**Kick-off memo: 2U two-socket rack server**

Hosting customers want a general-purpose server that their staff can repair in the rack while it runs. We plan 50,000 a year. The lid, air baffle, slide rails, riser cards and memory modules are separate projects.

**Must fit**
- 19-inch rack, 2U: screw holes 465.1 mm apart, 450 mm opening. At most 800 mm behind the posts and 35 mm in front, without mains cord.
- Our slide rails: 6 mm thick, between 20 and 40 mm above the underside, starting 50 mm behind the posts. They hook on four headed studs a side.
- A 1 mm lid, inside the 2U height.
- Two 120 W processors, each with twelve DDR4 modules. Each processor needs 600 to 1,300 N of clamping force.
- Our 900 W, 12 V supply, 68.4 x 40 x 185 mm. One is fitted; leave a place for a second.
- 2.5-inch drives, 15 mm thick, 8 W each: at least 20 places, four fitted.

**Rear and front**
- Four ordinary and two fast RJ45 ports, video, at least two riser places and a place for our optional network card.
- A lit power button and a lit locate button at the front.

**Service**
- Drives change from the front, supplies from the rear and fans from above, without tools and with the server running.
- Every finger latch lets go below 30 N.
- No 12 mm test finger may touch a running fan.

**Duty**
- Runs day and night with inlet air of 5 to 45 °C, entering at the front and leaving at the rear. With every drive place full, the air may warm by at most 20 K, even with one fan dead.
- Radio emissions to EN 55032 class A, lid on.
- At most 15 kg as delivered, so that one person can lift it.

**Design reasoning**

**How much heat, how much air**

As delivered, the processors give 240 W, four drives 32 W, the four large chips 42 W, ten regulator stages 15 W and four 30 W fans 120 W: about 450 W. Another 21 drives bring this to 617 W. At 20 K rise that needs 617 / (1.2 x 1,005 x 20) = 0.026 m³/s, or 26 l/s. One 900 W supply carries this and leaves 283 W for memory modules, riser cards and the network card, whose draw is still to be added up.

**What goes behind what**

Air runs from front to rear, so the order is drives, fans, processors with memory, then supplies and ports. Fans at the rear would keep their own heat off the processors, but they don't fit: the supply cage leaves 289 mm of width there, and four 80 mm fans in modules at 92 mm pitch need 366 mm.

The processors could stand one behind the other. The second would then breathe the first one's heat: 120 W in half the flow, 13 l/s, adds 8 K. I set them side by side, 200 mm apart, each with six memory sockets on either side at 9.4 mm pitch. The whole row takes 398 mm of the 433 mm between the walls.

**A narrow tub with wide shoulders**

The slide rails need room beside the walls, yet the lid should span the full body. So the tub is only 435 mm wide, which leaves 7.5 mm a side to the rack opening. Above the slide rails, welded lid rails step out to 447 mm.

The tub is 1 mm galvanised steel and weighs about 601 x 685 x 1 mm x 7.85 g/cm³ = 3.2 kg. At 2 mm it would add as much again and take the server from 12.8 to 16.0 kg, over the limit. Beads stiffen the floor instead.

**Twenty-five drives on edge**

Lying flat, drives would stack in five columns of four: just the 20 asked for. On edge at 16.9 mm pitch, in five groups of five, 25 fit, and the gaps between them lead the air straight back.

Two guide plates form the floor and roof of the bays, 76.3 mm apart for 76 mm carriers. Four dividers are staked into both plates and hold that height. The backplane hangs on the dividers' hooks. It has 17 windows of 8.5 x 42 mm, 0.006 m² in all; 26 l/s passes at 4.3 m/s, a dynamic pressure of 11 Pa against the fans' 750 Pa. The loss in the gaps between the drives, only 1.3 mm at the trays, comes on top and has yet to be worked out.

Each carrier has a PA66 lever. Its lug works in a slot of the floor plate about 6.7 mm from the pivot, and the finger pushes 66 mm away, so the plug is driven home at about 10 to 1. A sprung tab clicks into the roof plate. Opened by 70 degrees, the lever is the handle.

**Fans that lift out**

Four 80 x 38 mm fans hang on silicone mounts between moulded frames, which keeps their vibration from the disks. Each module is 82 mm high and drops into a steel bracket, where a barb on its finger grip catches. The guard bars leave gaps of 8.4 mm, and 8.8 mm beside the inlet frame's walls. The fan's lead slips in between two bars through a 4.2 mm slit in the outlet frame's edge. A window for its plug would have to be 11.6 mm wide, and a tapered finger would reach further in there.

**Clamping by springs, not by torque**

Screws tightened straight onto the sink would make the force depend on whoever holds the driver. Four shoulder screws seat on the bolster instead, and springs under their heads set the load. A 1.7 mm wire spring of 7.3 mm mean diameter with four coils gives 55 N/mm; pressed by 3.8 mm it gives 208 N, and four give 830 N. An error of 0.1 mm in height changes the total by only 22 N.

The sink has 22 fins, 58 mm high with 2.6 mm gaps. That is 22 gaps deep, too deep to extrude, so it is skived from aluminium. Its 16 uninterrupted fins alone offer 32 x (60 x 58 + 46 x 20) mm² = 0.14 m². At an assumed 40 W/m²K, 120 W puts them 21 K above the air.

**Power across the board**

The supplies sit in one rear corner, in bays 69 mm wide. A copper bar of 8 x 1.5 mm takes 12 V across the main board under the RAID card; at 15 A it carries 1.25 A/mm². The supply's latch is a 0.8 mm strip of stainless spring steel with a moulded green tab.

**Processes at 50,000 a year**

- **Chassis, cages, brackets, trays, rear blanks:** stamped and bent from galvanised coil. This asks for one thickness per piece, bend radii of about one thickness, and tapped collars where the sheet is too thin for a thread.
- **Ear covers, drive and memory blanks, fan frames and clips:** injection moulded in flame-retardant PC-ABS, with thin even walls and draft.
- **Small heat sinks:** extruded, sawn and anodised; some are cross-cut into pins.
- **Films and pads:** cut with steel-rule dies.
- **Drive levers and fan mounts:** moulded too, in flame-retardant PA66 and silicone. Springs are coiled.
- **Boards:** FR4, placed and reflowed.
- **Bought:** fans, supply, drives, chips, sockets, connectors, cables, screws, E-clips, push-on rings, rivets, studs and standoffs.

**Order of assembly**

1. Clinch standoffs and studs into the tub; weld on the lid rails.
2. Stake the drive cage together; rivet in cage, ears, cover, supply cage and rear panel.
3. Fit the bezel strip, then the ear covers that trap it, with their buttons and thumb screws.
4. Lower the finished main board, slide it to the rear and screw it down.
5. Fit fan brackets, cable holders and RAID card; hang and latch the backplane. Lead the button cables through their grommets before their plugs go on, for these are 8 mm wide and the bore is 5 mm; then plug the cables.
6. Fit processors, sinks and memory blanks, then the fans.
7. Close the rear openings; push in drive blanks, carriers and supply.

**Check against the brief**

- **Rack:** met. The screw holes are 465.1 mm apart. The body is 447 mm wide for the 450 mm opening and 86.1 mm high for the 88.9 mm of 2U, with the lid's seat inside that height. It reaches 722 of 800 mm behind the posts, at the supply's tab, and 34 of 35 mm in front, at the thumb screws.
- **Slide rails:** met, 7.5 mm a side for 6 mm. Four headed studs a side stand 30 mm above the underside, and the ear brackets end 40 mm behind the posts.
- **Mass:** met by estimate without the lid, 12.8 of 15 kg; to be weighed. A 1 mm steel lid of 447 x 584 mm would add 2.05 kg and leave almost nothing for baffle and riser cards. Whether the limit covers these is to be asked of you; if so, mass must come off.
- **Processors and memory:** met, two and 24 sockets.
- **Clamping force:** met by calculation, 830 N for 600 to 1,300 N. The 2 mm backplate under the board would bend about 0.35 mm if it took this alone, so the board's flatness is to be tested.
- **Drives and supplies:** met, 25 places and two bays.
- **Ports and buttons:** met, with four ordinary and two fast RJ45 ports, video and two lit buttons. The drives fill the front, so the buttons sit in the ears. Their cables plug into the backplane.
- **Risers:** met, two slots. A third opening over the supplies has no slot on the board.
- **Network card:** missed. Its sockets, guide and place are there, but nothing yet locks the card in (the card latch's wall, 2.4 mm thick and 7 mm tall, is too stiff for a finger), and the rear panel has only vents behind it. A card with outside ports needs another panel. A screw must hold the card, and the panel needs an opening with a metal blank, both placed from the card's drawing.
- **Service without tools:** met for a drive in its carrier; a bare new drive must first be screwed to one. Met for fans in the rack: the server must first slide out, and plain rack screws would need a screwdriver, so four long captive thumb screws hold it. They seat on the steel ears, and their knobs take 6 of the 7 mm allowed in front of the ear covers. Their threads reach 14 mm behind the ears; loosened, each screw draws back 20.6 mm, until a ring on its shoulder meets the ear cover. The rear cords are laid with 0.7 m of slack, so that the 685 mm body can come right out. A fan's lead is then unplugged by hand before the module is lifted. As delivered there is one supply, so a second must go in before the first comes out, or the server stops. The drive lever has no ejecting heel, so the hand alone pulls the plug apart.
- **Latch force:** met by calculation. From F = 3EIδ/L³, the drive tab needs about 3 N when its PA66 is moist and 5 N when dry, each tab of a drive blank 4 N, the fan grip 3 N and the supply latch 2 N, against the 30 N allowed.
- **Test finger:** met for a plain 12 mm rod, with 8.8 mm at the widest gap. A finger with a tapered tip reaches in further, so this is to be tested. On the floor of its 19 mm frame the inlet guard would have its face only about 6 mm from the blades, so it lies at the frame's front, about 24 mm away. The outlet guard has 8.4 mm gaps, with its face about 12 mm from the blades, so the tapered finger must be tried there too.
- **Day and night at 45 °C, 20 K rise, one fan dead:** to be tested. Three fans move 170 l/s in free air against 26 l/s needed, but air can run back through the dead one. Memory modules and the supply's own losses will add heat that isn't in the 617 W.
- **Emissions:** missed. Vents are 4.5 mm and gaskets seal the rear blanks to the lid, but the 21 drive blanks are plastic without a metal shield. This is the weakest point. Half a wave at 6 GHz is 25 mm, but the backplane's windows are 42 mm long, so each blank needs a perforated steel shield, and shields and carriers must touch the guide plates and their neighbours, which costs some air. The contact springs, their drag on a sliding carrier and the loss of air have to be worked out, and the whole is then to be tested.
- **Fire:** the drive levers are flame-retardant, like the PC-ABS mouldings. Acetal is the usual choice for spring and wear, but it burns, so I chose flame-retardant PA66, whose spring and wear are to be tested.

The model below doesn't have the drive shields and their contacts, or the network card's screw, opening and blank. Its release waits for these and for the trial at 45 °C with one fan dead, to meet your brief, and for the trial with the tapered finger, for safety.

design.py (build123d, millimetres) builds the pieces and their assembly, and ends with product, the parts list, where each made piece names the folder of its shop programs. Part 1 of 3:

FILE: design.py
"""2U two-socket rack server with its lid off. x runs from the rack posts to the rear, y across, z up from the underside."""

from math import radians, sin, tan

from build123d import *


# Chassis
T = 1.0  # sheet
WIDTH, HEIGHT, DEPTH = 447, 86.1, 685
MID = HEIGHT / 2
WALL, WALL_TOP = 216.5, 84  # inside face of the side walls
SIDES = (1, -1)
DRAFT = 0.6
RIVET_D, RIVET_HOLE, M3_HOLE = 3.2, 3.3, 3.4
VENT, VENT_PITCH = 4.5, 6
RAIL_STUDS = [(x, s) for s in SIDES for x in (70, 250, 440, 610)]
RAIL_STUD_Z = 30  # the rack rail passes under the ear cables
CLINCH_HOLE, KNURL = 4, 0.1  # a knurl is drawn at the mean of its teeth
LID_LIPS = [(146, 180), (187, 257), (275, 300), (349, 385), (394, 429), (449, 499), (510, 650)]
LID_SLOTS = (266, 439, 504.5, 656)

# Ears: rack 19, 2U
EAR_SPAN, RACK_HOLES, RACK_U = 482.6, 465.1, 44.45
EAR_Y = WALL + T
EAR_W, EAR_DEPTH, EAR_STEP, EAR_T = EAR_SPAN / 2 - EAR_Y, 28, (15, 6), 2
EAR_AXIS = RACK_HOLES / 2 - EAR_Y
EAR_SCREWS, EAR_FLOOR, EAR_RIVETS = (-34.5, 34.5), 3.2, [(14, -22), (14, 22), (32, 0)]
RACK_KNOB = (14, 6)  # diameter and height; 7 mm are allowed in front of the ear covers
RACK_SHOULDER, RACK_RING = 9, (12, 2, 3.2)  # the ring's diameter, and its faces from the ear bracket
RACK_DRAW = EAR_DEPTH - 2.2 - EAR_T - RACK_RING[2]  # until the ring meets the ear cover's front wall

# Drive cage: five groups of five bays for the 2.5-inch drive
GROUP, LANE = 86, 16.9
LANES = [g * GROUP + k * LANE for g in range(-2, 3) for k in range(-2, 3)]
DIVIDERS = [g * GROUP for g in (-1.5, -0.5, 0.5, 1.5)]
FITTED, BLANKED = LANES[-4:], LANES[:-4]
COVER_L, BEZEL_L = 101, 14.5
CAGE_RIVET_X = (7.5, 92.5)
CAGE_RIVETS = [(x, y) for x in CAGE_RIVET_X for y in LANES[5::5]]
EDGE_RIVETS = [(x, s * 211) for s in SIDES for x in (7.5, 50, 92.5)]
GUIDE_DIMPLE = 2.9  # stands each guide plate off the floor or the cover
END_DIMPLES = [(x, s * LANES[-2]) for x in CAGE_RIVET_X for s in SIDES]  # carry the outer bays, and are riveted to the floor
BAY_H = MID - GUIDE_DIMPLE - 2 * T  # from the middle to each guide plate
GUIDE_X, PLATE_X = [(22, 62), (37, 77)], (-13.2, 104)  # guides of even and odd bays
LATCH_SLOT, DIVIDER_TABS, TAB_L = (-10.5, -1.5), (6, 49.5, 93), 8
STAKED_TABS, STAKE_W, STAKE_H = DIVIDER_TABS[::2], 2, 0.5  # those beside the rivets get a head
DRIVE_L, DRIVE_H, DRIVE_T, DRIVE_X = 100.45, 69.85, 15, 8
DRIVE_HOLES = [(DRIVE_X + DRIVE_L - x, s * 61.72 / 2) for x in (14, 90.6) for s in SIDES]
TRAY_T, TRAY_W, TRAY_H, TRAY_X = 0.6, 7.15, 38, 5.5  # half width and half height
PLUG_Y, PLUG_Z = TRAY_T - TRAY_W + 3.5, 4.8  # the drive's SAS plug
PIVOT, LUG, LEVER_OPEN, TAB_PRESS = (-8.2, -32), (-2.1, 1.3, -8.5), 70, 6.5
TAB_ROOT, FINGER_X, NOSE_SCREWS = (1, 36.2), -16.5, (-12, 12)
LEVER_W, PIVOT_D, PIVOT_L = 8, 2, 16

# Backplane
BACKPLANE_X, BACKPLANE_T, BACKPLANE_W, BACKPLANE_Z = 112.5, 2.4, 429, (5, 82)
HOOKS, HOOK_H, HOOK_RISE = (36, 68), 4, 3
BACKPLANE_SEAT = (BACKPLANE_X - 0.1, BACKPLANE_X + BACKPLANE_T + 0.3)  # takes a board 10% over its thickness
EXPANDER, WINDOW_Z, WINDOW_W, WINDOW_Y = (7.5, 48), (24, 66), 8.5, 5.4
WINDOWS = [y + WINDOW_Y for k, y in enumerate(LANES) if k % 5 < 4 and abs(y + WINDOW_Y - EXPANDER[0]) > 22]
LATCH_NOSE, LATCH_NOSE_Z = 9, WINDOW_Z[0] + 0.5
BACKPLANE_LATCHES = [LANES[k] + WINDOW_Y - LATCH_NOSE for k in (20, 7)]
LATCH_SCREWS = [(132, -7), (132, 7)]
BACKPLANE_SAS, BACKPLANE_POWER, BACKPLANE_SIGNAL = [(-37, 15), (-125, 15)], (194, 15), (90, 73)
EAR_HEADER, EAR_CABLE_HOLE = (203, 74), (124, 57)

# Fans: fan 80, 38 deep
FAN, FAN_L, FAN_HOLES, FAN_FLANGE, FAN_BORE, FAN_HUB = 80, 38, 71.5, 4, 76.4, 40
FAN_X, FAN_Z, MODULE_W, MODULE_H, MODULE_PITCH, PAIR_Y = 176.5, 43, 90, 82, 92, 109.5
COLLAR, FRAME_T, INLET_L, OUTLET_L = 2, 1.6, 19, 3.5
FAN_MID, INLET_X, OUTLET_X = FAN_X + FAN_L / 2, FAN_X - COLLAR, FAN_X + FAN_L + COLLAR
FANS = [s * PAIR_Y + k * MODULE_PITCH / 2 for s in SIDES for k in SIDES]
FAN_CORNERS = [(a * FAN_HOLES / 2, b * FAN_HOLES / 2) for a in SIDES for b in SIDES]
GUARD_BAR, GUARD_PITCH, FAN_LEAD_Y, LEAD_SLIT = 1.6, 10, 20, 4.2  # the slit passes the fan's lead, but not its plug
CLIP_TONGUES, CLIP_ROOT, CLIP_BARB, CLIP_PRESS, GRIP_H = (-20, 20), -2, 27, 4, 11
BARB_X, BARB_L, BARB_OUT = (1, 9), 7, 1.7  # off centre, so that the barbs of two neighbours pass each other
FAN_SCREWS, LOW_STANDOFF_H = [(FAN_MID, s * 76) for s in SIDES], 3
LOW_STANDOFFS = [(x, y + s * PAIR_Y) for s in SIDES for x, y in FAN_SCREWS] + [(x, y + v) for v in BACKPLANE_LATCHES for x, y in LATCH_SCREWS]
CENTRE_X, CENTRE_W, CENTRE_TOP, LID_PIN_X = (158, 194), 33, 72, 167.5
CENTRE_RIVETS = [(x, s * 10) for x in (152, 201) for s in SIDES]

# Main board
BOARD_Z, BOARD_T = 6, 2.4
TOP = BOARD_Z + BOARD_T
BOARD_OUTLINE = [(222.5, -215), (682, -215), (682, -26), (551, -26), (551, 68), (484, 68), (484, 215), (222.5, 215)]
BOARD_SCREWS = [(229, 178), (229, -187), (267.5, 60), (267.5, -141), (456, 139), (422, -62), (443, -185.5), (539, 56), (663, -32.5), (662, -160), (444, 183.5)]
KNOB = (230.5, 9)
HOLDER_X, HOLDER_Y, HOLDER_L, HOLDER_H, HOLDER_CLIP, HOLDER_SCREW = 330.5, 209.5, 143, 32, 32.5, 62.5
HOLDER_SCREWS = [(HOLDER_X + a * HOLDER_SCREW, s * HOLDER_Y) for s in SIDES for a in SIDES]
FAN_HEADERS = [(231, 190), (232, 99), (231, -28.5), (231, -121)]
BOARD_POWER, BOARD_SIGNAL = (433, 204), (462, 208)
RISERS, RISER_L, RISER_POST = [(565, -54.5), (565, -205)], 147, (598.5, -71.5)
PORT_GANG, PORT_VIDEO, PORTS_FAST = -93.5, -149.5, (-177, -200)
CARD_SOCKETS, CARD_PIN = [(534, 10.5), (534, -6.5)], (542, 26)

# Processors and memory
CPUS = [(350, 98.5), (350, -101.5)]
DIMM_X, DIMM_FIRST, DIMM_PITCH, DIMM_L, DIMM_H, DIMM_SEAT = 331.5, 48.3, 9.4, 133.35, 31.25, 2
DIMMS = [(DIMM_X, y + s * (DIMM_FIRST + k * DIMM_PITCH)) for _, y in CPUS for s in SIDES for k in range(6)]
SOCKET, SOCKET_SEAT, CPU, CPU_LID, CPU_T = (82, 60), 3, (76, 56.5), (68, 48), (1.4, 3)
SINK_L, SINK_W, SINK_BASE, SINK_KEY = 106, 81, 5, 5
CPU_Z, PASTE = TOP + SOCKET_SEAT, 0.1
SINK_Z = CPU_Z + sum(CPU_T) + PASTE
FIN, FIN_PITCH, FINS, FIN_TALL, FIN_LOW, FIN_STEP = 1.2, 3.8, 22, 58, 20, 7
POCKET_W, POCKET_Y, POCKET_R, CORNER_X, POST_HOLE = 14, 30, 6, 41, 5.3
SINK_SCREWS = [(a * 22, b * 35.5) for a in SIDES for b in SIDES]
TILT_SCREWS, GUIDE_POSTS = [(-47, 35), (47, -35)], [(47, 35), (-47, -35)]
BOLSTER_SCREWS = [(a * 47, b * 14) for a in SIDES for b in SIDES]
BOLSTER_T, BACKPLATE_T, FILM = 1.5, 2, 0.25
LOAD_SPRING, PIN_SPRING = (9, 1.7, 12.5, 16.3), (5, 0.5, 6, 9)  # outside, wire, fitted and free length: 4 x 208 N and 2 x 5 N
SHOULDER_THREAD, CLIP_Z, CLIP_T, TILT_GAP = 7.5, 1.2, 0.7, 0.5

# Cable and board connectors: length, width, height
BUTTON_CONNECTOR = (8, 5, 4)
FAN_CONNECTOR, POWER_CONNECTOR, SIGNAL_CONNECTOR, SAS_CONNECTOR, STACK_CONNECTOR = (11, 11, 8), (30, 10, 10), (24, 7, 6), (13, 12, 14), (8, 46, 7)

# RAID card and small sinks
RAID_X, RAID_Y, RAID_T, RAID_LIFT = (412, 497), (-47, 53), 1.6, 12
RAID_TOP = TOP + RAID_LIFT + RAID_T
RAID_SCREWS, RAID_SAS, RAID_STACK = [(420.5, 42.5), (466, -40.5)], [(434.5, -32), (453.5, -32)], (486, 14)
CHIPSET, NETWORK, RAID_CHIP = (554, -154), (616.5, -157), (450, 13)
CHIP, CHIP_T, PAD_T, SMALL_BASE, SMALL_FIN, PIN_HOLE = 25, 2.4, 0.5, 2.5, 1.4, 3.2
CHIPSET_SINK = dict(l=60, w=60, fins=14, high=12, pin=(-24.5, 24.5))
NETWORK_SINK = dict(l=51, w=52, fins=15, high=8, pin=(17.5, 31), rows=14, slot=2)
RAID_SINK = dict(l=40, w=40, fins=11, high=8, pin=(13, 24.5), rows=8, slot=2)
EXPANDER_SINK = dict(l=45, w=36, fins=9, high=12)
REGULATOR_SINK = dict(l=85, w=7, fins=2, high=8, pin=(39, 0), rows=20, slot=2, finned=69)
REGULATORS = [(257.5, y) for _, y in CPUS]
PHASES, PHASE_PITCH, PHASE_Y, STAGE = 5, 9, -10.5, (5, 6, 0.9)
BAR_X, BAR_T, BAR_H, BAR_Y, BAR_END, BAR_PIN_HOLE = 448, 1.5, 8, (70, -203), 466, 2.4
BAR_PINS = [(BAR_END - d, BAR_Y[0]) for d in (3, 8)] + [(BAR_X, BAR_Y[1] + d) for d in (3, 8)]
CORNER_POCKET, SINK_EAR, SINK_R = (11, 12), 4, 5
STANDOFFS = [*BOARD_SCREWS, KNOB, *HOLDER_SCREWS, *RAID_SCREWS]

PSU_L, PSU_W, PSU_H, PSU_X, PSU_BAY = 185, 68.4, 40, 503, 69
PSU_Y = (177.5, 107.5)
PSU_CARD_Y, PSU_CARD_Z, PSU_SOCKET_X, PSU_STOP = 2.5, TOP + 4.5, (475, 497.5), 487
LEAF_ROOT, LEAF_Y, LEAF_Z, LEAF_W, LEAF_T, PSU_PRESS = 630, 32.4, 34, 10, 0.8, 3
PSU_BARB, PSU_BARB_W, PSU_BARB_OUT = (665, 674), 3.2, 2.6
LEAF_SCREWS = [(LEAF_ROOT - x, LEAF_Z) for x in (4.5, 13)]
TAB_X, TAB_Y = 708, 27.5
MAINS = (13, 16)  # the cord's plug passes the latch's tab
CAGE_X, CAGE_TOP = (501, 683), 42.5
CAGE_Y = (PSU_Y[1] - PSU_BAY / 2, PSU_Y[0] + PSU_BAY / 2)
SEAT_X, SEAT_Y = (PSU_BARB[1] + 0.9, CAGE_X[1]), sum(PSU_Y) / 2  # the post between the bays, on which a second supply latches
SEAT_TOE = (sum(SEAT_X) / 2, 5)  # its middle and length, in a slot of the floor
CAGE_FOOT_RIVETS = [(x, 65.5) for x in (577, 587, 623, 654, 667)]
BLANK_PEG_X = 656

# Rear
REAR_X, LEDGE_Z, SHELF_Y = DEPTH - T, 47.5, (70, 214.5)
POSTS, POST_W, POST_L, POST_Z = (57.5, -91), 12, 20, (30, 80)
WIDE_BLANK, NARROW_BLANK = 136, 118
RISER_BLANKS = [(146, WIDE_BLANK), (-6, NARROW_BLANK), (-154.5, NARROW_BLANK)]
BLANK_INSET, BLANK_SCREW_Z, BLANK_FLANGE = 7.5, 72, 17
BLANK_SCREWS = [y + s * (l / 2 - BLANK_INSET) for y, l in RISER_BLANKS for s in SIDES]
GASKET_T = 2
BLANK_TOP = HEIGHT - T - 0.7 * GASKET_T  # the lid squeezes the gaskets by 30%
REAR_RIVETS, REAR_SIDE_RIVET = [(677, y) for y in (50, -10, -130, -200)], (676, 55)
CARD_LATCH, CARD_LATCH_H, CARD_LATCH_RIVETS = (587.5, -22), 9, [(-9, -10), (9, -10)]

CUT, KEEP = Mode.SUBTRACT, Mode.INTERSECT
UP, DOWN, FRONT, BACK = (0, 0, 1), (0, 0, -1), (-1, 0, 0), (1, 0, 0)


# ---------------------------------------------------------------- features
def on_x(x):
    return Plane.YZ.offset(x)


def on_y(y):
    """Sketch axes x and z; a positive amount goes toward -y."""
    return Plane.XZ.offset(-y)


def on_z(z):
    return Plane.XY.offset(z)


def about(middle, size):
    return middle - size / 2, middle + size / 2


def row(count, pitch, middle=0):
    return [middle + (k - (count - 1) / 2) * pitch for k in range(count)]


def grid(us, vs):
    return [(u, v) for u in us for v in vs]


def shifted(places, points):
    return [(x + u, y + v) for x, y in places for u, v in points]


def pins_of(sink):
    return [(s * sink["pin"][0], s * sink["pin"][1]) for s in SIDES]


def block(x, y, z, mode=Mode.ADD):
    with Locations((sum(x) / 2, sum(y) / 2, sum(z) / 2)):
        Box(abs(x[1] - x[0]), abs(y[1] - y[0]), abs(z[1] - z[0]), mode=mode)


def pads(plane, points, l, w, amount, mode=Mode.ADD, r=0, taper=0):
    with BuildSketch(plane) as sketch:
        with Locations(*points):
            RectangleRounded(l, w, r) if r else Rectangle(l, w)
    extrude(sketch.sketch, amount=abs(amount), dir=plane.z_dir * (amount / abs(amount)), taper=taper, mode=mode)


def rounds(plane, points, d, amount, mode=Mode.ADD, taper=0):
    with BuildSketch(plane) as sketch:
        with Locations(*points):
            Circle(d / 2)
    extrude(sketch.sketch, amount=abs(amount), dir=plane.z_dir * (amount / abs(amount)), taper=taper, mode=mode)


def prism(plane, outline, amount, mode=Mode.ADD, r=0, taper=0):
    with BuildSketch(plane) as sketch:
        Polygon(*outline, align=None)
        if r:
            fillet(sketch.vertices(), r)
    extrude(sketch.sketch, amount=abs(amount), dir=plane.z_dir * (amount / abs(amount)), taper=taper, mode=mode)


def drafted(plane, u, v, amount, mode=Mode.ADD, r=0):
    """A moulded block or pocket, largest on the plane."""
    pads(plane, [(sum(u) / 2, sum(v) / 2)], abs(u[1] - u[0]), abs(v[1] - v[0]), amount, mode, r, DRAFT)


def strip(plane, middle_line, amount, t=T, inside=1):
    """Sheet bent along a line; the inside radius is given in thicknesses."""
    with BuildSketch(plane) as section:
        with BuildLine():
            FilletPolyline(*middle_line, radius=(inside + 0.5) * t)
        trace(line_width=t)
    extrude(section.sketch, amount=amount, dir=plane.z_dir)


def turned(*profile):
    """A round piece from its (radius, z) outline."""
    with BuildPart() as piece:
        with BuildSketch(Plane.XZ):
            Polygon(*profile, align=None)
        revolve(axis=Axis.Z)
    return piece.part


def facing(at, way, along=None):
    """A place whose z points this way."""
    return Plane(at, x_dir=along or ((0, 1, 0) if way[0] else (1, 0, 0)), z_dir=way).location


def press_forms(forms, t=T):
    """Each place lies on the face from which the form rises, or into which it is sunk."""
    for tool, places in forms:
        kind, h, l, w = tool["form"], tool.get("h"), tool.get("l"), tool.get("w")
        if kind == "countersink":
            metal, r, bore = [], tool["d"] / 2, tool["hole"] / 2
            room = turned((0, 0), (r, 0), (bore, (bore - r) / tan(radians(tool["cone"] / 2))), (bore, -t), (0, -t))
        elif kind == "extrude":
            metal = Solid.make_cylinder((tool["tap"] + t) / 2, h)
            room = Solid.make_cylinder(tool["tap"] / 2, h + t, on_z(-t))
        elif kind == "halfshear":
            metal, room = (Solid.make_cylinder(tool["d"] / 2, h, on_z(z)) for z in (0, -t))
        elif kind == "guide":
            lip, opening = Box(l, t, h + t, mode=Mode.PRIVATE), Box(l, h, t, mode=Mode.PRIVATE)
            metal = [Pos(0, s * (tool["gap"] + t) / 2, (h - t) / 2) * lip for s in SIDES]
            room = [Pos(0, s * ((tool["gap"] + h) / 2 + t), -t / 2) * opening for s in SIDES]
        elif kind == "lance":
            root, corner = Pos(-w / 2, -l / 2, -t / 2), Pos(0, 0, -t / 2)
            metal = root * Rot(tool["rise"], 0, 0) * corner * Solid.make_box(w, l, t) + root * Solid.make_cylinder(t / 2, w, Plane.YZ)
            room = root * corner * Solid.make_box(w, l, t) - metal
        else:
            with BuildPart(mode=Mode.PRIVATE) as rise:
                if kind == "bridge":
                    prism(on_y(w / 2), [(-l / 2, 0), (l / 2, 0), (l / 2 - h, h), (h - l / 2, h)], w)
                elif l:
                    pads(Plane.XY, [(0, 0)], l + 2 * h, w + 2 * h, h, r=tool["r"] + h, taper=45)
                else:
                    Cone(tool["d"] / 2 + h, tool["d"] / 2, h, align=(Align.CENTER, Align.CENTER, Align.MIN))
            metal, room = rise.part, Pos(0, 0, -t) * rise.part
        with Locations(*places):
            if metal:
                add(metal)
            add(room, mode=CUT)
            if kind == "emboss" and "hole" in tool:
                Cylinder(tool["hole"] / 2, 2 * h + t, mode=CUT)


# ---------------------------------------------------------------- chassis, stamped
RIVET_SEAT = dict(form="countersink", d=5.7, hole=RIVET_HOLE, cone=120)
TAPPED_COLLAR = dict(form="extrude", tap=3, h=1)
FLOOR_RIVETS = [(x, -y) for x, y in CAGE_RIVETS + END_DIMPLES] + CENTRE_RIVETS + CAGE_FOOT_RIVETS + REAR_RIVETS
LATCH_FEET = shifted([CARD_LATCH], CARD_LATCH_RIVETS)
EAR_RIVET_PLACES = [facing((x, s * WALL, MID + z), (0, -s, 0)) for s in SIDES for x, z in EAR_RIVETS]
SIDE_RIVET_PLACES = [facing((REAR_SIDE_RIVET[0], s * EAR_Y, REAR_SIDE_RIVET[1]), (0, s, 0)) for s in SIDES]
TUB_FORMS = [
    (RIVET_SEAT, [facing((x, y, 0), DOWN) for x, y in FLOOR_RIVETS + LATCH_FEET] + EAR_RIVET_PLACES + SIDE_RIVET_PLACES),
    (dict(form="emboss", l=150, w=4, r=1.5, h=1.5), [facing((146, s * 104, T), UP, (0, 1, 0)) for s in SIDES]),  # stiffening beads
    (dict(form="emboss", l=62, w=8, r=3, h=1), [facing((575, 22, T), UP, (0, 1, 0))]),
    # The backplane's ends lie between these tabs: one in front takes the push of the plugs, two behind that of the drives
    (dict(form="lance", w=8, l=7, rise=90), [facing((BACKPLANE_SEAT[0] - 4, s * WALL, 17), (0, -s, 0), (0, 0, s)) for s in SIDES]),
    (dict(form="lance", w=HOOK_H + HOOK_RISE, l=5, rise=90), [facing((BACKPLANE_SEAT[1] + 3, s * WALL, z + (HOOK_RISE - HOOK_H) / 2), (0, -s, 0), (0, 0, -s)) for s in SIDES for z in HOOKS]),
]

def make_tub():
    y = WALL + T / 2
    with BuildPart() as tub:
        strip(on_x(0), [(-y, WALL_TOP), (-y, T / 2), (y, T / 2), (y, WALL_TOP)], DEPTH)
        block((0, COVER_L + 1), about(0, WIDTH), (WALL_TOP - 3, HEIGHT), CUT)
        for s in SIDES:  # flanges under the cage cover
            strip(on_x(0), [(s * y, WALL_TOP - 5), (s * y, HEIGHT - 1.5 * T), (s * 205, HEIGHT - 1.5 * T)], COVER_L - 2)
        rounds(on_z(HEIGHT), EDGE_RIVETS, RIVET_HOLE, -3, CUT)
        rounds(Plane.XY, STANDOFFS + LOW_STANDOFFS, 4.2, T, CUT)
        rounds(Plane.XY, [(BLANK_PEG_X, PSU_Y[1])], 4.4, T, CUT)
        pads(Plane.XY, [(SEAT_TOE[0], SEAT_Y)], SEAT_TOE[1] + 0.4, T + 0.4, T, CUT)
        rounds(on_y(WIDTH), [(x, RAIL_STUD_Z) for x, s in RAIL_STUDS if s > 0], CLINCH_HOLE, 2 * WIDTH, CUT)
        rounds(on_y(WIDTH), [EAR_CABLE_HOLE], 8, 2 * WIDTH, CUT)
        pads(on_y(-WALL), grid(row(6, VENT_PITCH, 643), row(3, VENT_PITCH, 48)), VENT, VENT, T, CUT)
        press_forms(TUB_FORMS)
    return tub.part


def make_lid_rail(s):
    """Stands off the wall above the rack rail; the lid's studs drop into its slots and slide forward."""
    foot, y, top, start = EAR_Y + T / 2, WIDTH / 2 - T / 2, HEIGHT - 1.1, COVER_L + 2
    with BuildPart() as rail:
        strip(on_x(start), [(s * foot, 58), (s * foot, 68), (s * y, 73), (s * y, top - 3)], DEPTH - start - 16)
        for a, b in LID_LIPS:
            strip(on_x(a), [(s * y, top - 4), (s * y, top - T / 2), (s * (y - 4), top - T / 2)], b - a)
        pads(on_y(WIDTH), [(x, top - 3) for x in LID_SLOTS], 5, 11, 2 * WIDTH, CUT, r=1)
        pads(on_y(WIDTH), [(x - 3, top - 7) for x in LID_SLOTS], 11, 3.4, 2 * WIDTH, CUT, r=1)
        pads(on_y(WIDTH), [EAR_CABLE_HOLE], 14, 14, 2 * WIDTH, CUT, r=2)
    return rail.part


def make_right_lid_rail():
    return make_lid_rail(-1)


def make_left_lid_rail():
    return make_lid_rail(1)

COVER_FORMS = [
    (RIVET_SEAT, [Pos(x, y, HEIGHT) for x, y in CAGE_RIVETS + EDGE_RIVETS]),
    (dict(form="emboss", l=50, w=6, r=0.5, h=0.4), [facing((x, -140, HEIGHT - T), DOWN, (0, 1, 0)) for x in (18, 29)]),  # label seats
]


def make_cage_cover():
    y, z, lip = WIDTH / 2 - T / 2, HEIGHT - T / 2, WALL - 0.5
    with BuildPart() as cover:
        strip(on_x(0), [(-y, 72), (-y, z), (y, z), (y, 72)], COVER_L - 0.5)
        strip(on_y(lip), [(COVER_L - 2, z), (COVER_L + 0.5, z), (COVER_L + 0.5 + T / tan(radians(30)), z - T), (110, z - T)], 2 * lip)  # the lid lies on this step
        prism(on_z(HEIGHT), [(110, 190), (106.5, 60), (106.5, -60), (110, -190), (112, -190), (112, 190)], -3, CUT)
        pads(on_z(HEIGHT), [(110, s * 203.5) for s in SIDES], 10, 4, -3, CUT, r=1.9)
        press_forms(COVER_FORMS)
    return cover.part


GUIDE_FORMS = [
    (dict(form="emboss", d=7, h=GUIDE_DIMPLE, hole=RIVET_HOLE), [facing((x, -y, -T), DOWN) for x, y in CAGE_RIVETS + END_DIMPLES]),
    (dict(form="guide", l=12, gap=2 * TRAY_W + 0.4, h=1.5), [Pos(x, y, 0) for k, y in enumerate(LANES) for x in GUIDE_X[k % 2]]),
]


def make_guide_plate():
    """Floor and roof of the drive bays."""
    with BuildPart() as plate:
        block(PLATE_X, about(0, 2 * WALL - 0.2), (-T, 0))
        pads(Plane.XY, [(sum(LATCH_SLOT) / 2, y) for y in LANES], LATCH_SLOT[1] - LATCH_SLOT[0], 2 * TRAY_W + 0.4, -T, CUT, r=0.5)
        pads(Plane.XY, grid(DIVIDER_TABS, DIVIDERS), TAB_L + 0.2, T + 0.2, -T, CUT)
        press_forms(GUIDE_FORMS)
    return plate.part


def make_divider(staked=True):
    """Tabbed into both guide plates and staked, it ties the floor to the roof."""
    front, rear = BACKPLANE_SEAT
    wide, high = (STAKE_W, STAKE_H) if staked else (T, STAKE_W * STAKE_H / T)
    with BuildPart() as divider:
        block((0, front), about(0, T), about(MID, 2 * BAY_H))
        pads(on_y(T / 2), [(x, MID) for x in DIVIDER_TABS], TAB_L, 2 * (BAY_H + T), T)
        pads(on_y(wide / 2), grid(STAKED_TABS, about(MID, 2 * (BAY_H + T) + high)), TAB_L, high, wide)
        for z in HOOKS:
            prism(on_y(T / 2), [(110, z - HOOK_H), (rear + 3, z - HOOK_H), (rear + 3, z + HOOK_RISE), (rear + 0.8, z + HOOK_RISE), (rear, z + 2), (rear, z), (110, z)], T)
    return divider.part


EAR_FORMS = [(TAPPED_COLLAR, [facing((-EAR_T, EAR_AXIS, z), FRONT) for z in EAR_SCREWS])]


def make_ear_bracket():
    with BuildPart() as bracket:
        strip(on_z(-41), [(40, EAR_T / 2), (-EAR_T / 2, EAR_T / 2), (-EAR_T / 2, EAR_W - 2)], 82, EAR_T)
        rounds(on_x(0), [(EAR_AXIS, s * RACK_U / 2) for s in SIDES], 7, -EAR_T, CUT)  # rack 19: the middle hole of each U
        rounds(on_y(EAR_T), EAR_RIVETS, RIVET_HOLE, EAR_T, CUT)
        block((-EAR_T, 7), (0, 7), about(0, 6), CUT)  # for the button's cable
        press_forms(EAR_FORMS, EAR_T)
    return bracket.part


FAN_BRACKET_FORMS = [
    (dict(form="emboss", d=7, h=LOW_STANDOFF_H - T, hole=M3_HOLE), [Pos(x, y, 2 * T) for x, y in FAN_SCREWS]),
    (dict(form="lance", w=10, l=9, rise=90), [Pos(INLET_X - 9, 4.5, 2 * T)]),  # parts the two modules
]


def make_fan_bracket():
    y, z = (MODULE_PITCH + MODULE_W + T) / 2 + 0.25, 1.5 * T
    front, rear = INLET_X - INLET_L - 1, OUTLET_X + OUTLET_L + 1.2
    with BuildPart() as bracket:
        strip(on_x(FAN_X), [(-y, 80), (-y, z), (y, z), (y, 80)], FAN_L)
        strip(on_y(y - 3), [(front, BOARD_Z - 0.2), (front, z), (rear, z), (rear, BOARD_Z - 0.2)], 2 * y - 6)
        pads(on_y(2 * y), [(FAN_MID, FAN_Z + CLIP_BARB - BARB_L / 2)], 2 * BARB_X[1] + 2, BARB_L + 1, 4 * y, CUT)  # catches the clip's barb
        press_forms(FAN_BRACKET_FORMS)
    return bracket.part


def centre_holes(plane, amount, pin):
    rounds(plane, [(LID_PIN_X, 0)], pin, amount, CUT)
    pads(plane, [(180.5, y) for y in row(4, 7)], 4.5, 4, amount, CUT, r=1)


def make_centre_bracket():
    (front, rear), foot, top = CENTRE_X, 1.5 * T, CENTRE_TOP - T / 2
    with BuildPart() as bracket:
        strip(on_y(CENTRE_W / 2), [(front - 11, foot), (front, foot), (front, top), (rear, top), (rear, foot), (rear + 14, foot)], CENTRE_W)
        rounds(on_z(T), CENTRE_RIVETS, RIVET_HOLE, T, CUT)
        centre_holes(on_z(CENTRE_TOP), -T, CLINCH_HOLE)
    return bracket.part


def make_centre_film():
    with BuildPart() as film:
        block((CENTRE_X[0] + 1.5, CENTRE_X[1] - 1.5), about(0, CENTRE_W - 1), (0, FILM))
        centre_holes(Plane.XY, FILM, 9.5)
    return film.part


CAGE_FORMS = [
    (dict(form="lance", w=20, l=11, rise=90), [facing((x, SEAT_Y - 5.5, CAGE_TOP - T), DOWN) for x in (521, 584.5)]),  # part the two bays
    (dict(form="bridge", l=22, w=5, h=WALL - CAGE_Y[1] - T), [facing((x, CAGE_Y[1] + T, 35), (0, 1, 0)) for x in (559, 621)] + [facing((559, CAGE_Y[0] - T, 35), (0, -1, 0))]),
    (dict(form="bridge", l=14, w=6, h=2), [Pos(x, 65.5, 2 * T) for x in (606, 640)]),
    (dict(form="halfshear", d=4, h=0.3), [Pos(509.5, y - 3, CAGE_TOP) for y in PSU_Y]),
]


def make_supply_cage():
    inner, outer, top = CAGE_Y[0] - T / 2, CAGE_Y[1] + T / 2, CAGE_TOP - T / 2
    with BuildPart() as cage:
        strip(on_x(CAGE_X[0]), [(outer, T), (outer, top), (inner, top), (inner, 1.5 * T), (61, 1.5 * T)], CAGE_X[1] - CAGE_X[0])
        for span in ((CAGE_X[0], 570), (673, DEPTH)):  # the foot stays clear of the board and the rear panel
            block(span, (60, CAGE_Y[0]), (0, 4.5), CUT)
        rounds(on_z(T), CAGE_FOOT_RIVETS, RIVET_HOLE, T, CUT)
        rounds(on_z(CAGE_TOP), [(538, 143), (543, 143), (640, 143)], 3, -T, CUT)
        rounds(on_z(CAGE_TOP), [(BLANK_PEG_X, PSU_Y[1])], 4.4, -T, CUT)
        block((PSU_BARB[0], SEAT_X[0]), (CAGE_Y[1], WALL), about(LEAF_Z + (PSU_BARB_W - LEAF_W) / 2, PSU_BARB_W + 2), CUT)  # latch seat
        block((SEAT_X[0] - 2, DEPTH), (SEAT_Y - CAGE_TOP, SEAT_Y + 3), about(top, T), CUT)  # the post is folded from the roof, under the riser shelf
        strip(on_x(SEAT_X[0]), [(SEAT_Y + 4, top), (SEAT_Y, top), (SEAT_Y, T)], SEAT_X[1] - SEAT_X[0])
        block(about(*SEAT_TOE), about(SEAT_Y, T), (0, T))
        press_forms(CAGE_FORMS)
    return cage.part


def make_supply_latch():
    """Hard strip. Pressed right in, its tab lies on the supply's handle."""
    y, z, rear, (root, tip) = LEAF_Y + LEAF_T / 2, LEAF_Z - LEAF_W / 2, PSU_X + PSU_L, PSU_BARB
    with BuildPart() as leaf:
        strip(on_z(z), [(LEAF_ROOT - 18, y), (rear + 8, y), (rear + 14, TAB_Y), (TAB_X + 11.5, TAB_Y)], LEAF_W, LEAF_T, 4)
        block((root - 1.5, tip + 2), about(y, 2), (z, z + PSU_BARB_W + 1.2), CUT)
        strip(on_z(z), [(root - 2, y), (root, y), (tip, y + PSU_BARB_OUT)], PSU_BARB_W, LEAF_T, 4)  # the barb
        rounds(on_y(PSU_W), [*LEAF_SCREWS, (TAB_X + 6, LEAF_Z)], M3_HOLE, PSU_W, CUT)  # the last one keys the tab
    return leaf.part


SUPPLY_BLANK_FORMS = [(dict(form="emboss", d=2, h=0.7), [facing((BLANK_PEG_X, 0, T), DOWN), Pos(BLANK_PEG_X, 0, CAGE_TOP - T)])]


def make_supply_blank():
    """Its two legs spring into the empty bay."""
    low, high, x = T + TRAY_T / 2, CAGE_TOP - T - TRAY_T / 2, DEPTH + 1
    with BuildPart() as blank:
        strip(on_y(33.4), [(BLANK_PEG_X - 6, low), (x, low), (x, high), (BLANK_PEG_X - 6, high)], 66.8, TRAY_T)
        block(about(x, TRAY_T), (-38.5, -33), (8, 28))  # stops on the rear panel
        pads(on_x(x - 1), grid(row(10, VENT_PITCH), row(5, VENT_PITCH, (low + high) / 2)), VENT, VENT, 2, CUT)
        press_forms(SUPPLY_BLANK_FORMS, TRAY_T)
    return blank.part


REAR_FORMS = [(TAPPED_COLLAR, [facing((DEPTH + 8, 70.5, WALL_TOP - T), DOWN)])]  # for a riser's screw


def make_rear_panel():
    x, ledge, edge, top = REAR_X + T / 2, LEDGE_Z - T / 2, WALL - 3, WALL_TOP - 3
    face = on_x(REAR_X)
    with BuildPart() as panel:
        block((REAR_X, DEPTH), about(0, 2 * edge), (4, top))
        strip(on_y(58), [(x, 6), (x, 1.5 * T), (671, 1.5 * T)], 58 + edge)
        for s in SIDES:
            strip(on_z(LEDGE_Z + 1), [(x, s * (edge - 2)), (x, s * (WALL - T / 2)), (670, s * (WALL - T / 2))], top - LEDGE_Z - 1)
        for y, length in RISER_BLANKS:  # an opening and a ledge for each riser
            w = length - 4 * BLANK_INSET
            block((REAR_X, DEPTH), about(y, w + 3), (LEDGE_Z - 3, top), CUT)
            strip(on_y(y + w / 2), [(x, LEDGE_Z - 4), (x, ledge), (674, ledge)], w)
        for y, w, reach in ((70.5, 13, 15), (4 - edge, 8, 6)):
            strip(on_y(y + w / 2), [(x, top - 1), (x, WALL_TOP - T / 2), (DEPTH + reach, WALL_TOP - T / 2)], w)
        pads(face, [(y, top) for y in POSTS], POST_W - 2 * T, 2 * (top - LEDGE_Z), T, CUT)
        block((REAR_X, DEPTH), (CAGE_Y[0], edge), (0, CAGE_TOP - T), CUT)  # supply bays
        pads(face, [(PORT_GANG, TOP + 7)], 60.6, 14.6, T, CUT)
        pads(face, [(PORT_VIDEO, TOP + 6.5)], 20, 11, T, CUT, r=2)
        pads(face, [(y, TOP + 7) for y in PORTS_FAST], 18.6, 14.6, T, CUT)
        vents = grid(row(14, VENT_PITCH, -2), row(5, VENT_PITCH, 24)) + grid(row(16, VENT_PITCH, -160), row(2, VENT_PITCH, 33))
        pads(face, vents + grid((75, -68, -74), row(4, VENT_PITCH, 62)), VENT, VENT, T, CUT)
        rounds(face, [(y, BLANK_SCREW_Z) for y in BLANK_SCREWS], M3_HOLE, T, CUT)
        rounds(on_z(T), REAR_RIVETS, RIVET_HOLE, T, CUT)
        rounds(on_y(WIDTH), [REAR_SIDE_RIVET], RIVET_HOLE, 2 * WIDTH, CUT)
        press_forms(REAR_FORMS)
    return panel.part


def make_riser_shelf():
    """Over the supplies, lapped on the rear panel's ledge."""
    foot, top = CAGE_TOP + T / 2, LEDGE_Z + T / 2
    with BuildPart() as shelf:
        strip(on_y(SHELF_Y[1]), [(642, foot), (646, foot), (651, top), (REAR_X - 2, top)], SHELF_Y[1] - SHELF_Y[0])
    return shelf.part


def make_rear_post():
    """The pocket that takes the tabs of a riser's card brackets."""
    y, x = (POST_W - T) / 2, POST_L - T / 2
    with BuildPart() as post:
        strip(on_z(POST_Z[0]), [(T / 2, -17), (T / 2, -y), (x, -y), (x, y), (T / 2, y), (T / 2, 13)], POST_Z[1] - POST_Z[0])
        rounds(on_x(0), [(BLANK_SCREWS[2] - POSTS[0], BLANK_SCREW_Z)], M3_HOLE, T, CUT)
    return post.part


def riser_blank_forms(length):
    return [(TAPPED_COLLAR, [facing((-T, s * (length / 2 - BLANK_INSET), BLANK_SCREW_Z), FRONT) for s in SIDES])]


def make_riser_blank(length=NARROW_BLANK):
    top = BLANK_TOP - T / 2
    with BuildPart() as blank:
        strip(on_y(length / 2), [(-T / 2, LEDGE_Z + 0.2), (-T / 2, top), (-BLANK_FLANGE, top)], length)
        fillet(blank.edges().filter_by(Axis.Z).group_by(Axis.X)[0], 3)
        pads(on_x(0), grid(row(int(length - 4 * BLANK_INSET) // VENT_PITCH, VENT_PITCH), row(5, VENT_PITCH, 65)), VENT, VENT, -T, CUT)
        press_forms(riser_blank_forms(length))
    return blank.part


def make_wide_riser_blank():
    return make_riser_blank(WIDE_BLANK)


# ---------------------------------------------------------------- front, moulded
def make_ear_cover():
    wall, half = 1.8, (-MID, MID)
    inside = (wall - MID, MID - wall)
    with BuildPart() as cover:
        drafted(on_x(0), (0, EAR_W), half, -EAR_STEP[0])
        drafted(on_x(0), (EAR_STEP[1], EAR_W), half, -EAR_DEPTH)
        drafted(on_x(0), (wall, EAR_W - wall), inside, wall - EAR_STEP[0], CUT)
        drafted(on_x(0), (EAR_STEP[1] + wall, EAR_W - wall), inside, 2.2 - EAR_DEPTH, CUT)
        drafted(on_x(0), (-2, 4), inside, -EAR_T - 0.1, CUT)  # the bracket passes here
        for s in SIDES:  # pockets for the bezel strip's ends
            drafted(on_x(0), (-2, 4), (s * (BAY_H + T - 0.2), s * inside[1]), -7, CUT)
        wells, front = [(EAR_AXIS, z) for z in EAR_SCREWS], on_x(-EAR_DEPTH)
        rounds(front, wells, 10, EAR_DEPTH - EAR_T, taper=DRAFT)
        rounds(front, wells, 7.2, EAR_DEPTH - EAR_T - EAR_FLOOR, CUT, DRAFT)
        rounds(on_x(-EAR_T), wells, 5.4, -1.2, CUT)  # over the bracket's collars
        rounds(front, wells, M3_HOLE, EAR_DEPTH, CUT)
        rounds(front, [(EAR_AXIS, s * RACK_U / 2) for s in SIDES], RACK_SHOULDER + 1, 2.2, CUT)  # for the rack screws
        rounds(front, [(EAR_AXIS, 0)], 8.2, 2.2, CUT)
        rounds(front, [(EAR_AXIS, 0)], 10.4, 1, CUT)
    return cover.part


def make_bezel_strip():
    """z = 0 lies on the roof plate."""
    high = MID - BAY_H - T
    with BuildPart() as bezel:
        drafted(Plane.XY, (-BEZEL_L, 0), about(0, 2 * EAR_Y - 0.2), high)
        pads(Plane.XY, [(-BEZEL_L / 2, y) for y in row(5, GROUP)], BEZEL_L - 3.6, GROUP - 1.5, high - 1.8, CUT, r=0.8)
        pads(Plane.XY, [(3.5, y) for y in row(5, GROUP)], 9, 12, high - T - 0.1)  # tongues under the cover
        pads(Plane.XY, [(-4.6, s * (EAR_Y + 1)) for s in SIDES], 4.4, 4, 1.9)  # held by the ear covers
    return bezel.part


# ---------------------------------------------------------------- drive carrier, about the middle of its bay
TRAY_FORMS = [(dict(form="lance", w=10, l=4, rise=90),  # the drive lies between these tabs
               [facing((x, TRAY_T - TRAY_W, s * (DRIVE_H / 2 - 1.5)), (0, 1, 0), (s, 0, 0)) for x in (32, 80) for s in SIDES])]


def make_carrier_tray():
    web, rail = TRAY_T / 2 - TRAY_W, TRAY_H - TRAY_T / 2
    with BuildPart() as tray:
        strip(on_x(DRIVE_X + 0.5), [(TRAY_W, rail), (web, rail), (web, -rail), (TRAY_W, -rail)], 85, TRAY_T)
        block((90, 103.5), about(web, TRAY_T), about(0, DRIVE_H))
        strip(on_z(-35), [(12, web), (TRAY_X + TRAY_T / 2, web), (TRAY_X + TRAY_T / 2, 8)], 70, TRAY_T)
        rounds(on_y(0), DRIVE_HOLES, M3_HOLE, 2 * TRAY_W, CUT)  # drive 2.5: bottom holes
        pads(on_y(0), [(56, 0)], 60, 44, 2 * TRAY_W, CUT, r=4)
        pads(on_x(TRAY_X), grid((-2.2, 3.8), row(3, 5.7) + row(3, 5.7, 24) + row(3, 5.7, -24)), VENT, VENT, TRAY_T, CUT)
        rounds(on_x(TRAY_X), [(0, z) for z in NOSE_SCREWS], 2.7, TRAY_T, CUT)
        press_forms(TRAY_FORMS, TRAY_T)
    return tray.part

def make_carrier_nose():
    rear, a, reach = on_x(TRAY_X), radians(LEVER_OPEN), 6.7
    stop = PIVOT[1] + LUG[1] / sin(a) - reach / tan(a)  # the open lever's lug meets this rib
    with BuildPart() as nose:
        for s in SIDES:
            drafted(rear, (s * 6.5, s * 8.1), about(0, 2 * TRAY_H - 0.6), -18)
        drafted(rear, about(0, 14), (stop, stop + 2.4), PIVOT[0] + reach - TRAY_X)
        for z in (-3, 21):  # the shut lever lies on these
            drafted(rear, about(0, 14), about(z, 1.8), -10.45 - TRAY_X)
        for z in NOSE_SCREWS:
            drafted(rear, about(0, 14), about(z, 1.4), -6)
        rounds(rear, [(0, z) for z in NOSE_SCREWS], 5.2, -7, taper=DRAFT)
        rounds(rear, [(0, z) for z in NOSE_SCREWS], 2, -7, CUT)
        rounds(on_y(9), [PIVOT], PIVOT_D, 18, CUT)
    return nose.part


def make_carrier_lever():
    """Its lug cams the carrier home against the floor plate, and its sprung tab clicks into the roof plate.
    The open lever is the handle by which the drive is unplugged; it has no ejecting heel"""
    (x, z), catch = PIVOT, LATCH_SLOT[0] + 0.2
    lug = [(x + LUG[0], z + LUG[2]), (x + LUG[1], z + LUG[2]), (x + LUG[1], z + 2)]
    tab = [(3, 24.5), (3, 36.8), (catch + 4, 36.8), (catch + 1, 39), (catch, 39), (catch, 36.8), (-13.5, 36.8),
           (-13.5, 34.6), (FINGER_X, 34.6), (FINGER_X, 33), (-12, 33), (-12, 35.6), (TAB_ROOT[0], 35.6), (TAB_ROOT[0], 27)]
    tab_stop = [(-12, 27), (-12, 30.6), (-BEZEL_L, 30.6)]
    outline = lug + [(-10.5, z + 7), (-10.5, 24.5)] + tab + tab_stop + [(-BEZEL_L, z + 4), (x + LUG[0], z - 1)]
    with BuildPart() as lever:
        for s in SIDES:
            prism(Plane.XZ, outline, s * LEVER_W / 2)
            rounds(Plane.XZ, [PIVOT], 6.4, s * 6.3, taper=1)
        rounds(on_y(9), [PIVOT], PIVOT_D + 0.2, 18, CUT)
    return lever.part


def make_drive_blank():
    """Throttles an empty bay, so that air still passes between the drives. It has no metal shield"""
    side, high, catch = on_y(-TRAY_W), -2 * TRAY_W, LATCH_SLOT[0] + 0.2
    with BuildPart() as blank:
        block((PLATE_X[0], 6), (-TRAY_W, 1.4 - TRAY_W), about(0, 68))  # its edges stop the pinched tabs
        block((6, 34), (-TRAY_W, 1.4 - TRAY_W), about(0, 2 * TRAY_H - 2))
        for deep, wide in ((5, 1.4), (1.4, 3.2)):  # slats, and their lips
            pads(side, [(PLATE_X[0] + deep / 2, z) for z in row(12, 5.65)], deep, wide, high, taper=DRAFT)
        for s in SIDES:  # rails, which end in sprung tabs
            rail = [(34, 36.4), (34, 38), (catch + 4, 38), (catch + 1.2, 38.9), (catch, 38.9), (catch, 38), (PLATE_X[0] - 0.2, 38), (PLATE_X[0] - 0.2, 39), (FINGER_X, 39), (FINGER_X, 36.4)]
            prism(side, [(x, s * z) for x, z in rail], high, taper=DRAFT)
    return blank.part

def make_backplane_latch():
    """Its nose reaches into a window of the backplane, which then can't lift off its hooks.
    It is released by its two screws, not by a finger"""
    z, face = LATCH_NOSE_Z, BACKPLANE_X + BACKPLANE_T
    with BuildPart() as latch:
        block((126, 137), about(0, 24), (T, LOW_STANDOFF_H + T))
        drafted(on_z(T), (125.5, 127.5), about(0, 24), 30)
        block((face + 1, 126.5), (-6, 11.5), (z, z + 2))
        block((face - 2, face + 2), about(LATCH_NOSE, 5), (z, z + 2))
        prism(on_y(-6), [(125.5, T), (125.2, z), (126, z), (126, T)], -17.5)  # the core under the nose draws downward
        rounds(on_z(T), LATCH_SCREWS, M3_HOLE, LOW_STANDOFF_H, CUT)
        rounds(on_z(T), LATCH_SCREWS, 4.5, LOW_STANDOFF_H - T, CUT)  # over the standoffs
    return latch.part


# ---------------------------------------------------------------- fan module, about the fan's axis
def make_fan_frame_half(x, depth, guard=FRAME_T, bar=GUARD_BAR):
    """A tray whose floor faces the fan: a guarded opening, holes for the mounts, slots for the clips."""
    plane, s = on_x(x), depth / abs(depth)
    with BuildPart() as frame:
        drafted(plane, about(0, MODULE_W), about(0, MODULE_H), depth, r=2.5)
        drafted(on_x(x + depth), about(0, MODULE_W - 2.8), about(0, MODULE_H - 2.8), s * FRAME_T - depth, CUT, r=1.2)
        rounds(plane, [(0, 0)], FAN_BORE - 0.4, s * FRAME_T, CUT)
        pads(plane, [(0, z) for z in row(7, GUARD_PITCH)], MODULE_W - 2, bar, s * guard, taper=DRAFT)
        pads(plane, [(0, 0)], 2, MODULE_H - 2, s * guard, taper=DRAFT)
        rounds(plane, FAN_CORNERS, 4.3, s * FRAME_T, CUT)
        pads(plane, grid((-41.6, 41.6), CLIP_TONGUES), 1.8, 8.2, s * FRAME_T, CUT)
    return frame.part


def make_fan_inlet():
    """Its guard lies at the front, far from the blades. Beside the bore the bars run back to the floor, so that both faces draw."""
    with BuildPart() as frame:
        add(make_fan_frame_half(INLET_X, -INLET_L, INLET_L, GUARD_BAR + 0.4))
        rounds(on_x(INLET_X), [(0, 0)], FAN_BORE, FRAME_T - INLET_L, CUT)
    return frame.part


def make_fan_outlet():
    """The fan's lead slips in between two bars through a slit in the edge."""
    with BuildPart() as frame:
        add(make_fan_frame_half(OUTLET_X, OUTLET_L))
        block((OUTLET_X - 1, OUTLET_X + OUTLET_L + 1), (FAN_BORE / 2 - 2, MODULE_W / 2 + 1), about(GUARD_PITCH / 2, LEAD_SLIT), CUT)
    return frame.part


def make_fan_clip():
    """The module's side, about the middle of the fan; its sprung finger grip carries the barb."""
    out, wall, half, top = MODULE_W / 2, 1.6, FAN_L / 2 + COLLAR - 0.1, MODULE_H / 2
    with BuildPart() as clip:
        block((-half, half), (out - wall, out), (2.5 - top, top))
        pads(on_y(out), [(s * 13, (top + CLIP_ROOT + 2) / 2) for s in SIDES], 1.5, top - CLIP_ROOT + 2, wall, CUT)
        for s in SIDES:  # ribs with tongues
            pads(on_y(out - wall), [(s * (half - 0.8), z) for z in CLIP_TONGUES], 1.6, 8, 2.6)
            pads(on_y(out - 2.6), [(s * half, z) for z in CLIP_TONGUES], 3.2, 8, 1.6)
        with BuildPart() as grip:
            drafted(on_y(out), about(0, 26), (top - GRIP_H, top), 11)
            rounds(Plane.XY, [(0, out + 2)], 24.6, top, KEEP)
        with BuildPart(mode=CUT) as hollow:
            drafted(on_y(out), about(0, 26), (top - GRIP_H + wall, top + 2), 11)
            rounds(Plane.XY, [(0, out + 2)], 24.6 - 2 * wall, top + 2, KEEP)
        prism(on_x(BARB_X[0]), [(out, CLIP_BARB - BARB_L), (out + BARB_OUT, CLIP_BARB - 1), (out + BARB_OUT, CLIP_BARB), (out, CLIP_BARB)], BARB_X[1] - BARB_X[0])
    return clip.part


def make_fan_mount():
    """Pulled through the fan's flange (below z = 0) and through a frame."""
    neck, head, frame = 2.1, 3.1, COLLAR + FRAME_T
    return turned((0, -FAN_FLANGE - 3), (1.8, -FAN_FLANGE - 3), (head, -FAN_FLANGE - 1), (head, -FAN_FLANGE), (neck, -FAN_FLANGE), (neck, 0), (4.4, 0), (4.4, COLLAR),
                  (neck, COLLAR), (neck, frame), (head, frame), (head, frame + 0.6), (1.8, frame + 1.8), (0, frame + 1.8))


def make_fan_housing():
    rear = FAN_X + FAN_L
    with BuildPart() as fan:
        for x in (FAN_X, rear - FAN_FLANGE):
            pads(on_x(x), [(0, 0)], FAN, FAN, FAN_FLANGE, r=3.5)
        rounds(on_x(FAN_X), [(0, 0)], FAN - 0.4, FAN_L)
        for x in (FAN_MID - 7, FAN_MID + 1):  # stiffening ribs
            pads(on_x(x), [(0, 0)], FAN - 1, FAN - 1, 1.2, r=30)
        rounds(on_x(FAN_X), [(0, 0)], FAN_BORE, FAN_L, CUT)
        rounds(on_x(FAN_X), FAN_CORNERS, 4.3, FAN_L, CUT)
        rounds(on_x(rear), [(0, 0)], FAN_HUB, -6)
        pads(on_x(rear), [(0, 0)], FAN - 2, 3, -6)
        pads(on_x(rear), [(0, 0)], 3, FAN - 2, -6)
    return fan.part


def make_fan_rotor():
    with BuildPart() as rotor:
        for k in range(5):
            with Locations(Pos(FAN_X + 16, 0, 0) * Rot(72 * k, 0, 0) * Pos(0, 0, 28) * Rot(0, 0, 45)):
                Box(36, 1.6, 28)
        rounds(on_x(FAN_X), [(0, 0)], FAN_BORE - 2, FAN_L, KEEP)
        rounds(on_x(FAN_X + 1), [(0, 0)], FAN_HUB, FAN_L - 7.3)
    return rotor.part


# ---------------------------------------------------------------- boards
# They carry planes, regulators, fuses and management tracks; the fast data buses are not laid
def board_holes():
    """Diameter: places."""
    pins = shifted([CHIPSET], pins_of(CHIPSET_SINK)) + shifted([NETWORK], pins_of(NETWORK_SINK))
    pins += shifted(REGULATORS, [(y, x) for x, y in pins_of(REGULATOR_SINK)])
    return {M3_HOLE: STANDOFFS + shifted(CPUS, SINK_SCREWS + TILT_SCREWS + BOLSTER_SCREWS), PIN_HOLE: pins, BAR_PIN_HOLE: BAR_PINS}


def power_stages():
    return shifted(REGULATORS, grid([0], row(PHASES, PHASE_PITCH, PHASE_Y)))


def make_bus_bar():
    """Takes 12 V from the supplies across the board, under the RAID card."""
    with BuildPart() as bar:
        strip(on_z(-BOARD_T - 1), [(BAR_END, BAR_Y[0]), (BAR_X, BAR_Y[0]), (BAR_X, BAR_Y[1])], BOARD_T + 1 + BAR_H, BAR_T)
        with BuildPart(mode=CUT):
            block((BAR_X - 2, BAR_END), (BAR_Y[0] + 2, BAR_Y[1]), (-BOARD_T - 1, 0))
            pads(Plane.XY, BAR_PINS, BAR_T + 0.3, BAR_T + 0.3, -BOARD_T - 1, CUT)
    return bar.part


def make_main_board():
    with BuildPart() as board:
        prism(Plane.XY, BOARD_OUTLINE, BOARD_T, r=3)
        for d, places in board_holes().items():
            rounds(Plane.XY, places, d, BOARD_T, CUT)
    return board.part


def make_raid_card():
    with BuildPart() as card:
        prism(Plane.XY, [(RAID_X[a], RAID_Y[b]) for a, b in ((0, 0), (1, 0), (1, 1), (0, 1))], RAID_T, r=1)
        rounds(Plane.XY, RAID_SCREWS, M3_HOLE, RAID_T, CUT)
        rounds(Plane.XY, shifted([RAID_CHIP], pins_of(RAID_SINK)), PIN_HOLE, RAID_T, CUT)
    return card.part


def make_backplane():
    """Drawn lying; its x and y are the server's y and z, and the receptacles are underneath."""
    slot = HOOK_H + HOOK_RISE + 1.5
    with BuildPart() as board:
        pads(Plane.XY, [(0, sum(BACKPLANE_Z) / 2)], BACKPLANE_W, BACKPLANE_Z[1] - BACKPLANE_Z[0], BACKPLANE_T, r=1)
        pads(Plane.XY, [(y, sum(WINDOW_Z) / 2) for y in WINDOWS], WINDOW_W, WINDOW_Z[1] - WINDOW_Z[0], BACKPLANE_T, CUT, r=1)
        pads(Plane.XY, [(y, z - slot / 2) for y in DIVIDERS for z in HOOKS], 2, slot, BACKPLANE_T, CUT, r=0.5)
        pads(Plane.XY, [(y, z - slot / 2) for y in about(0, BACKPLANE_W) for z in HOOKS], 6, slot, BACKPLANE_T, CUT, r=0.5)  # pass the tub's tabs
    return board.part
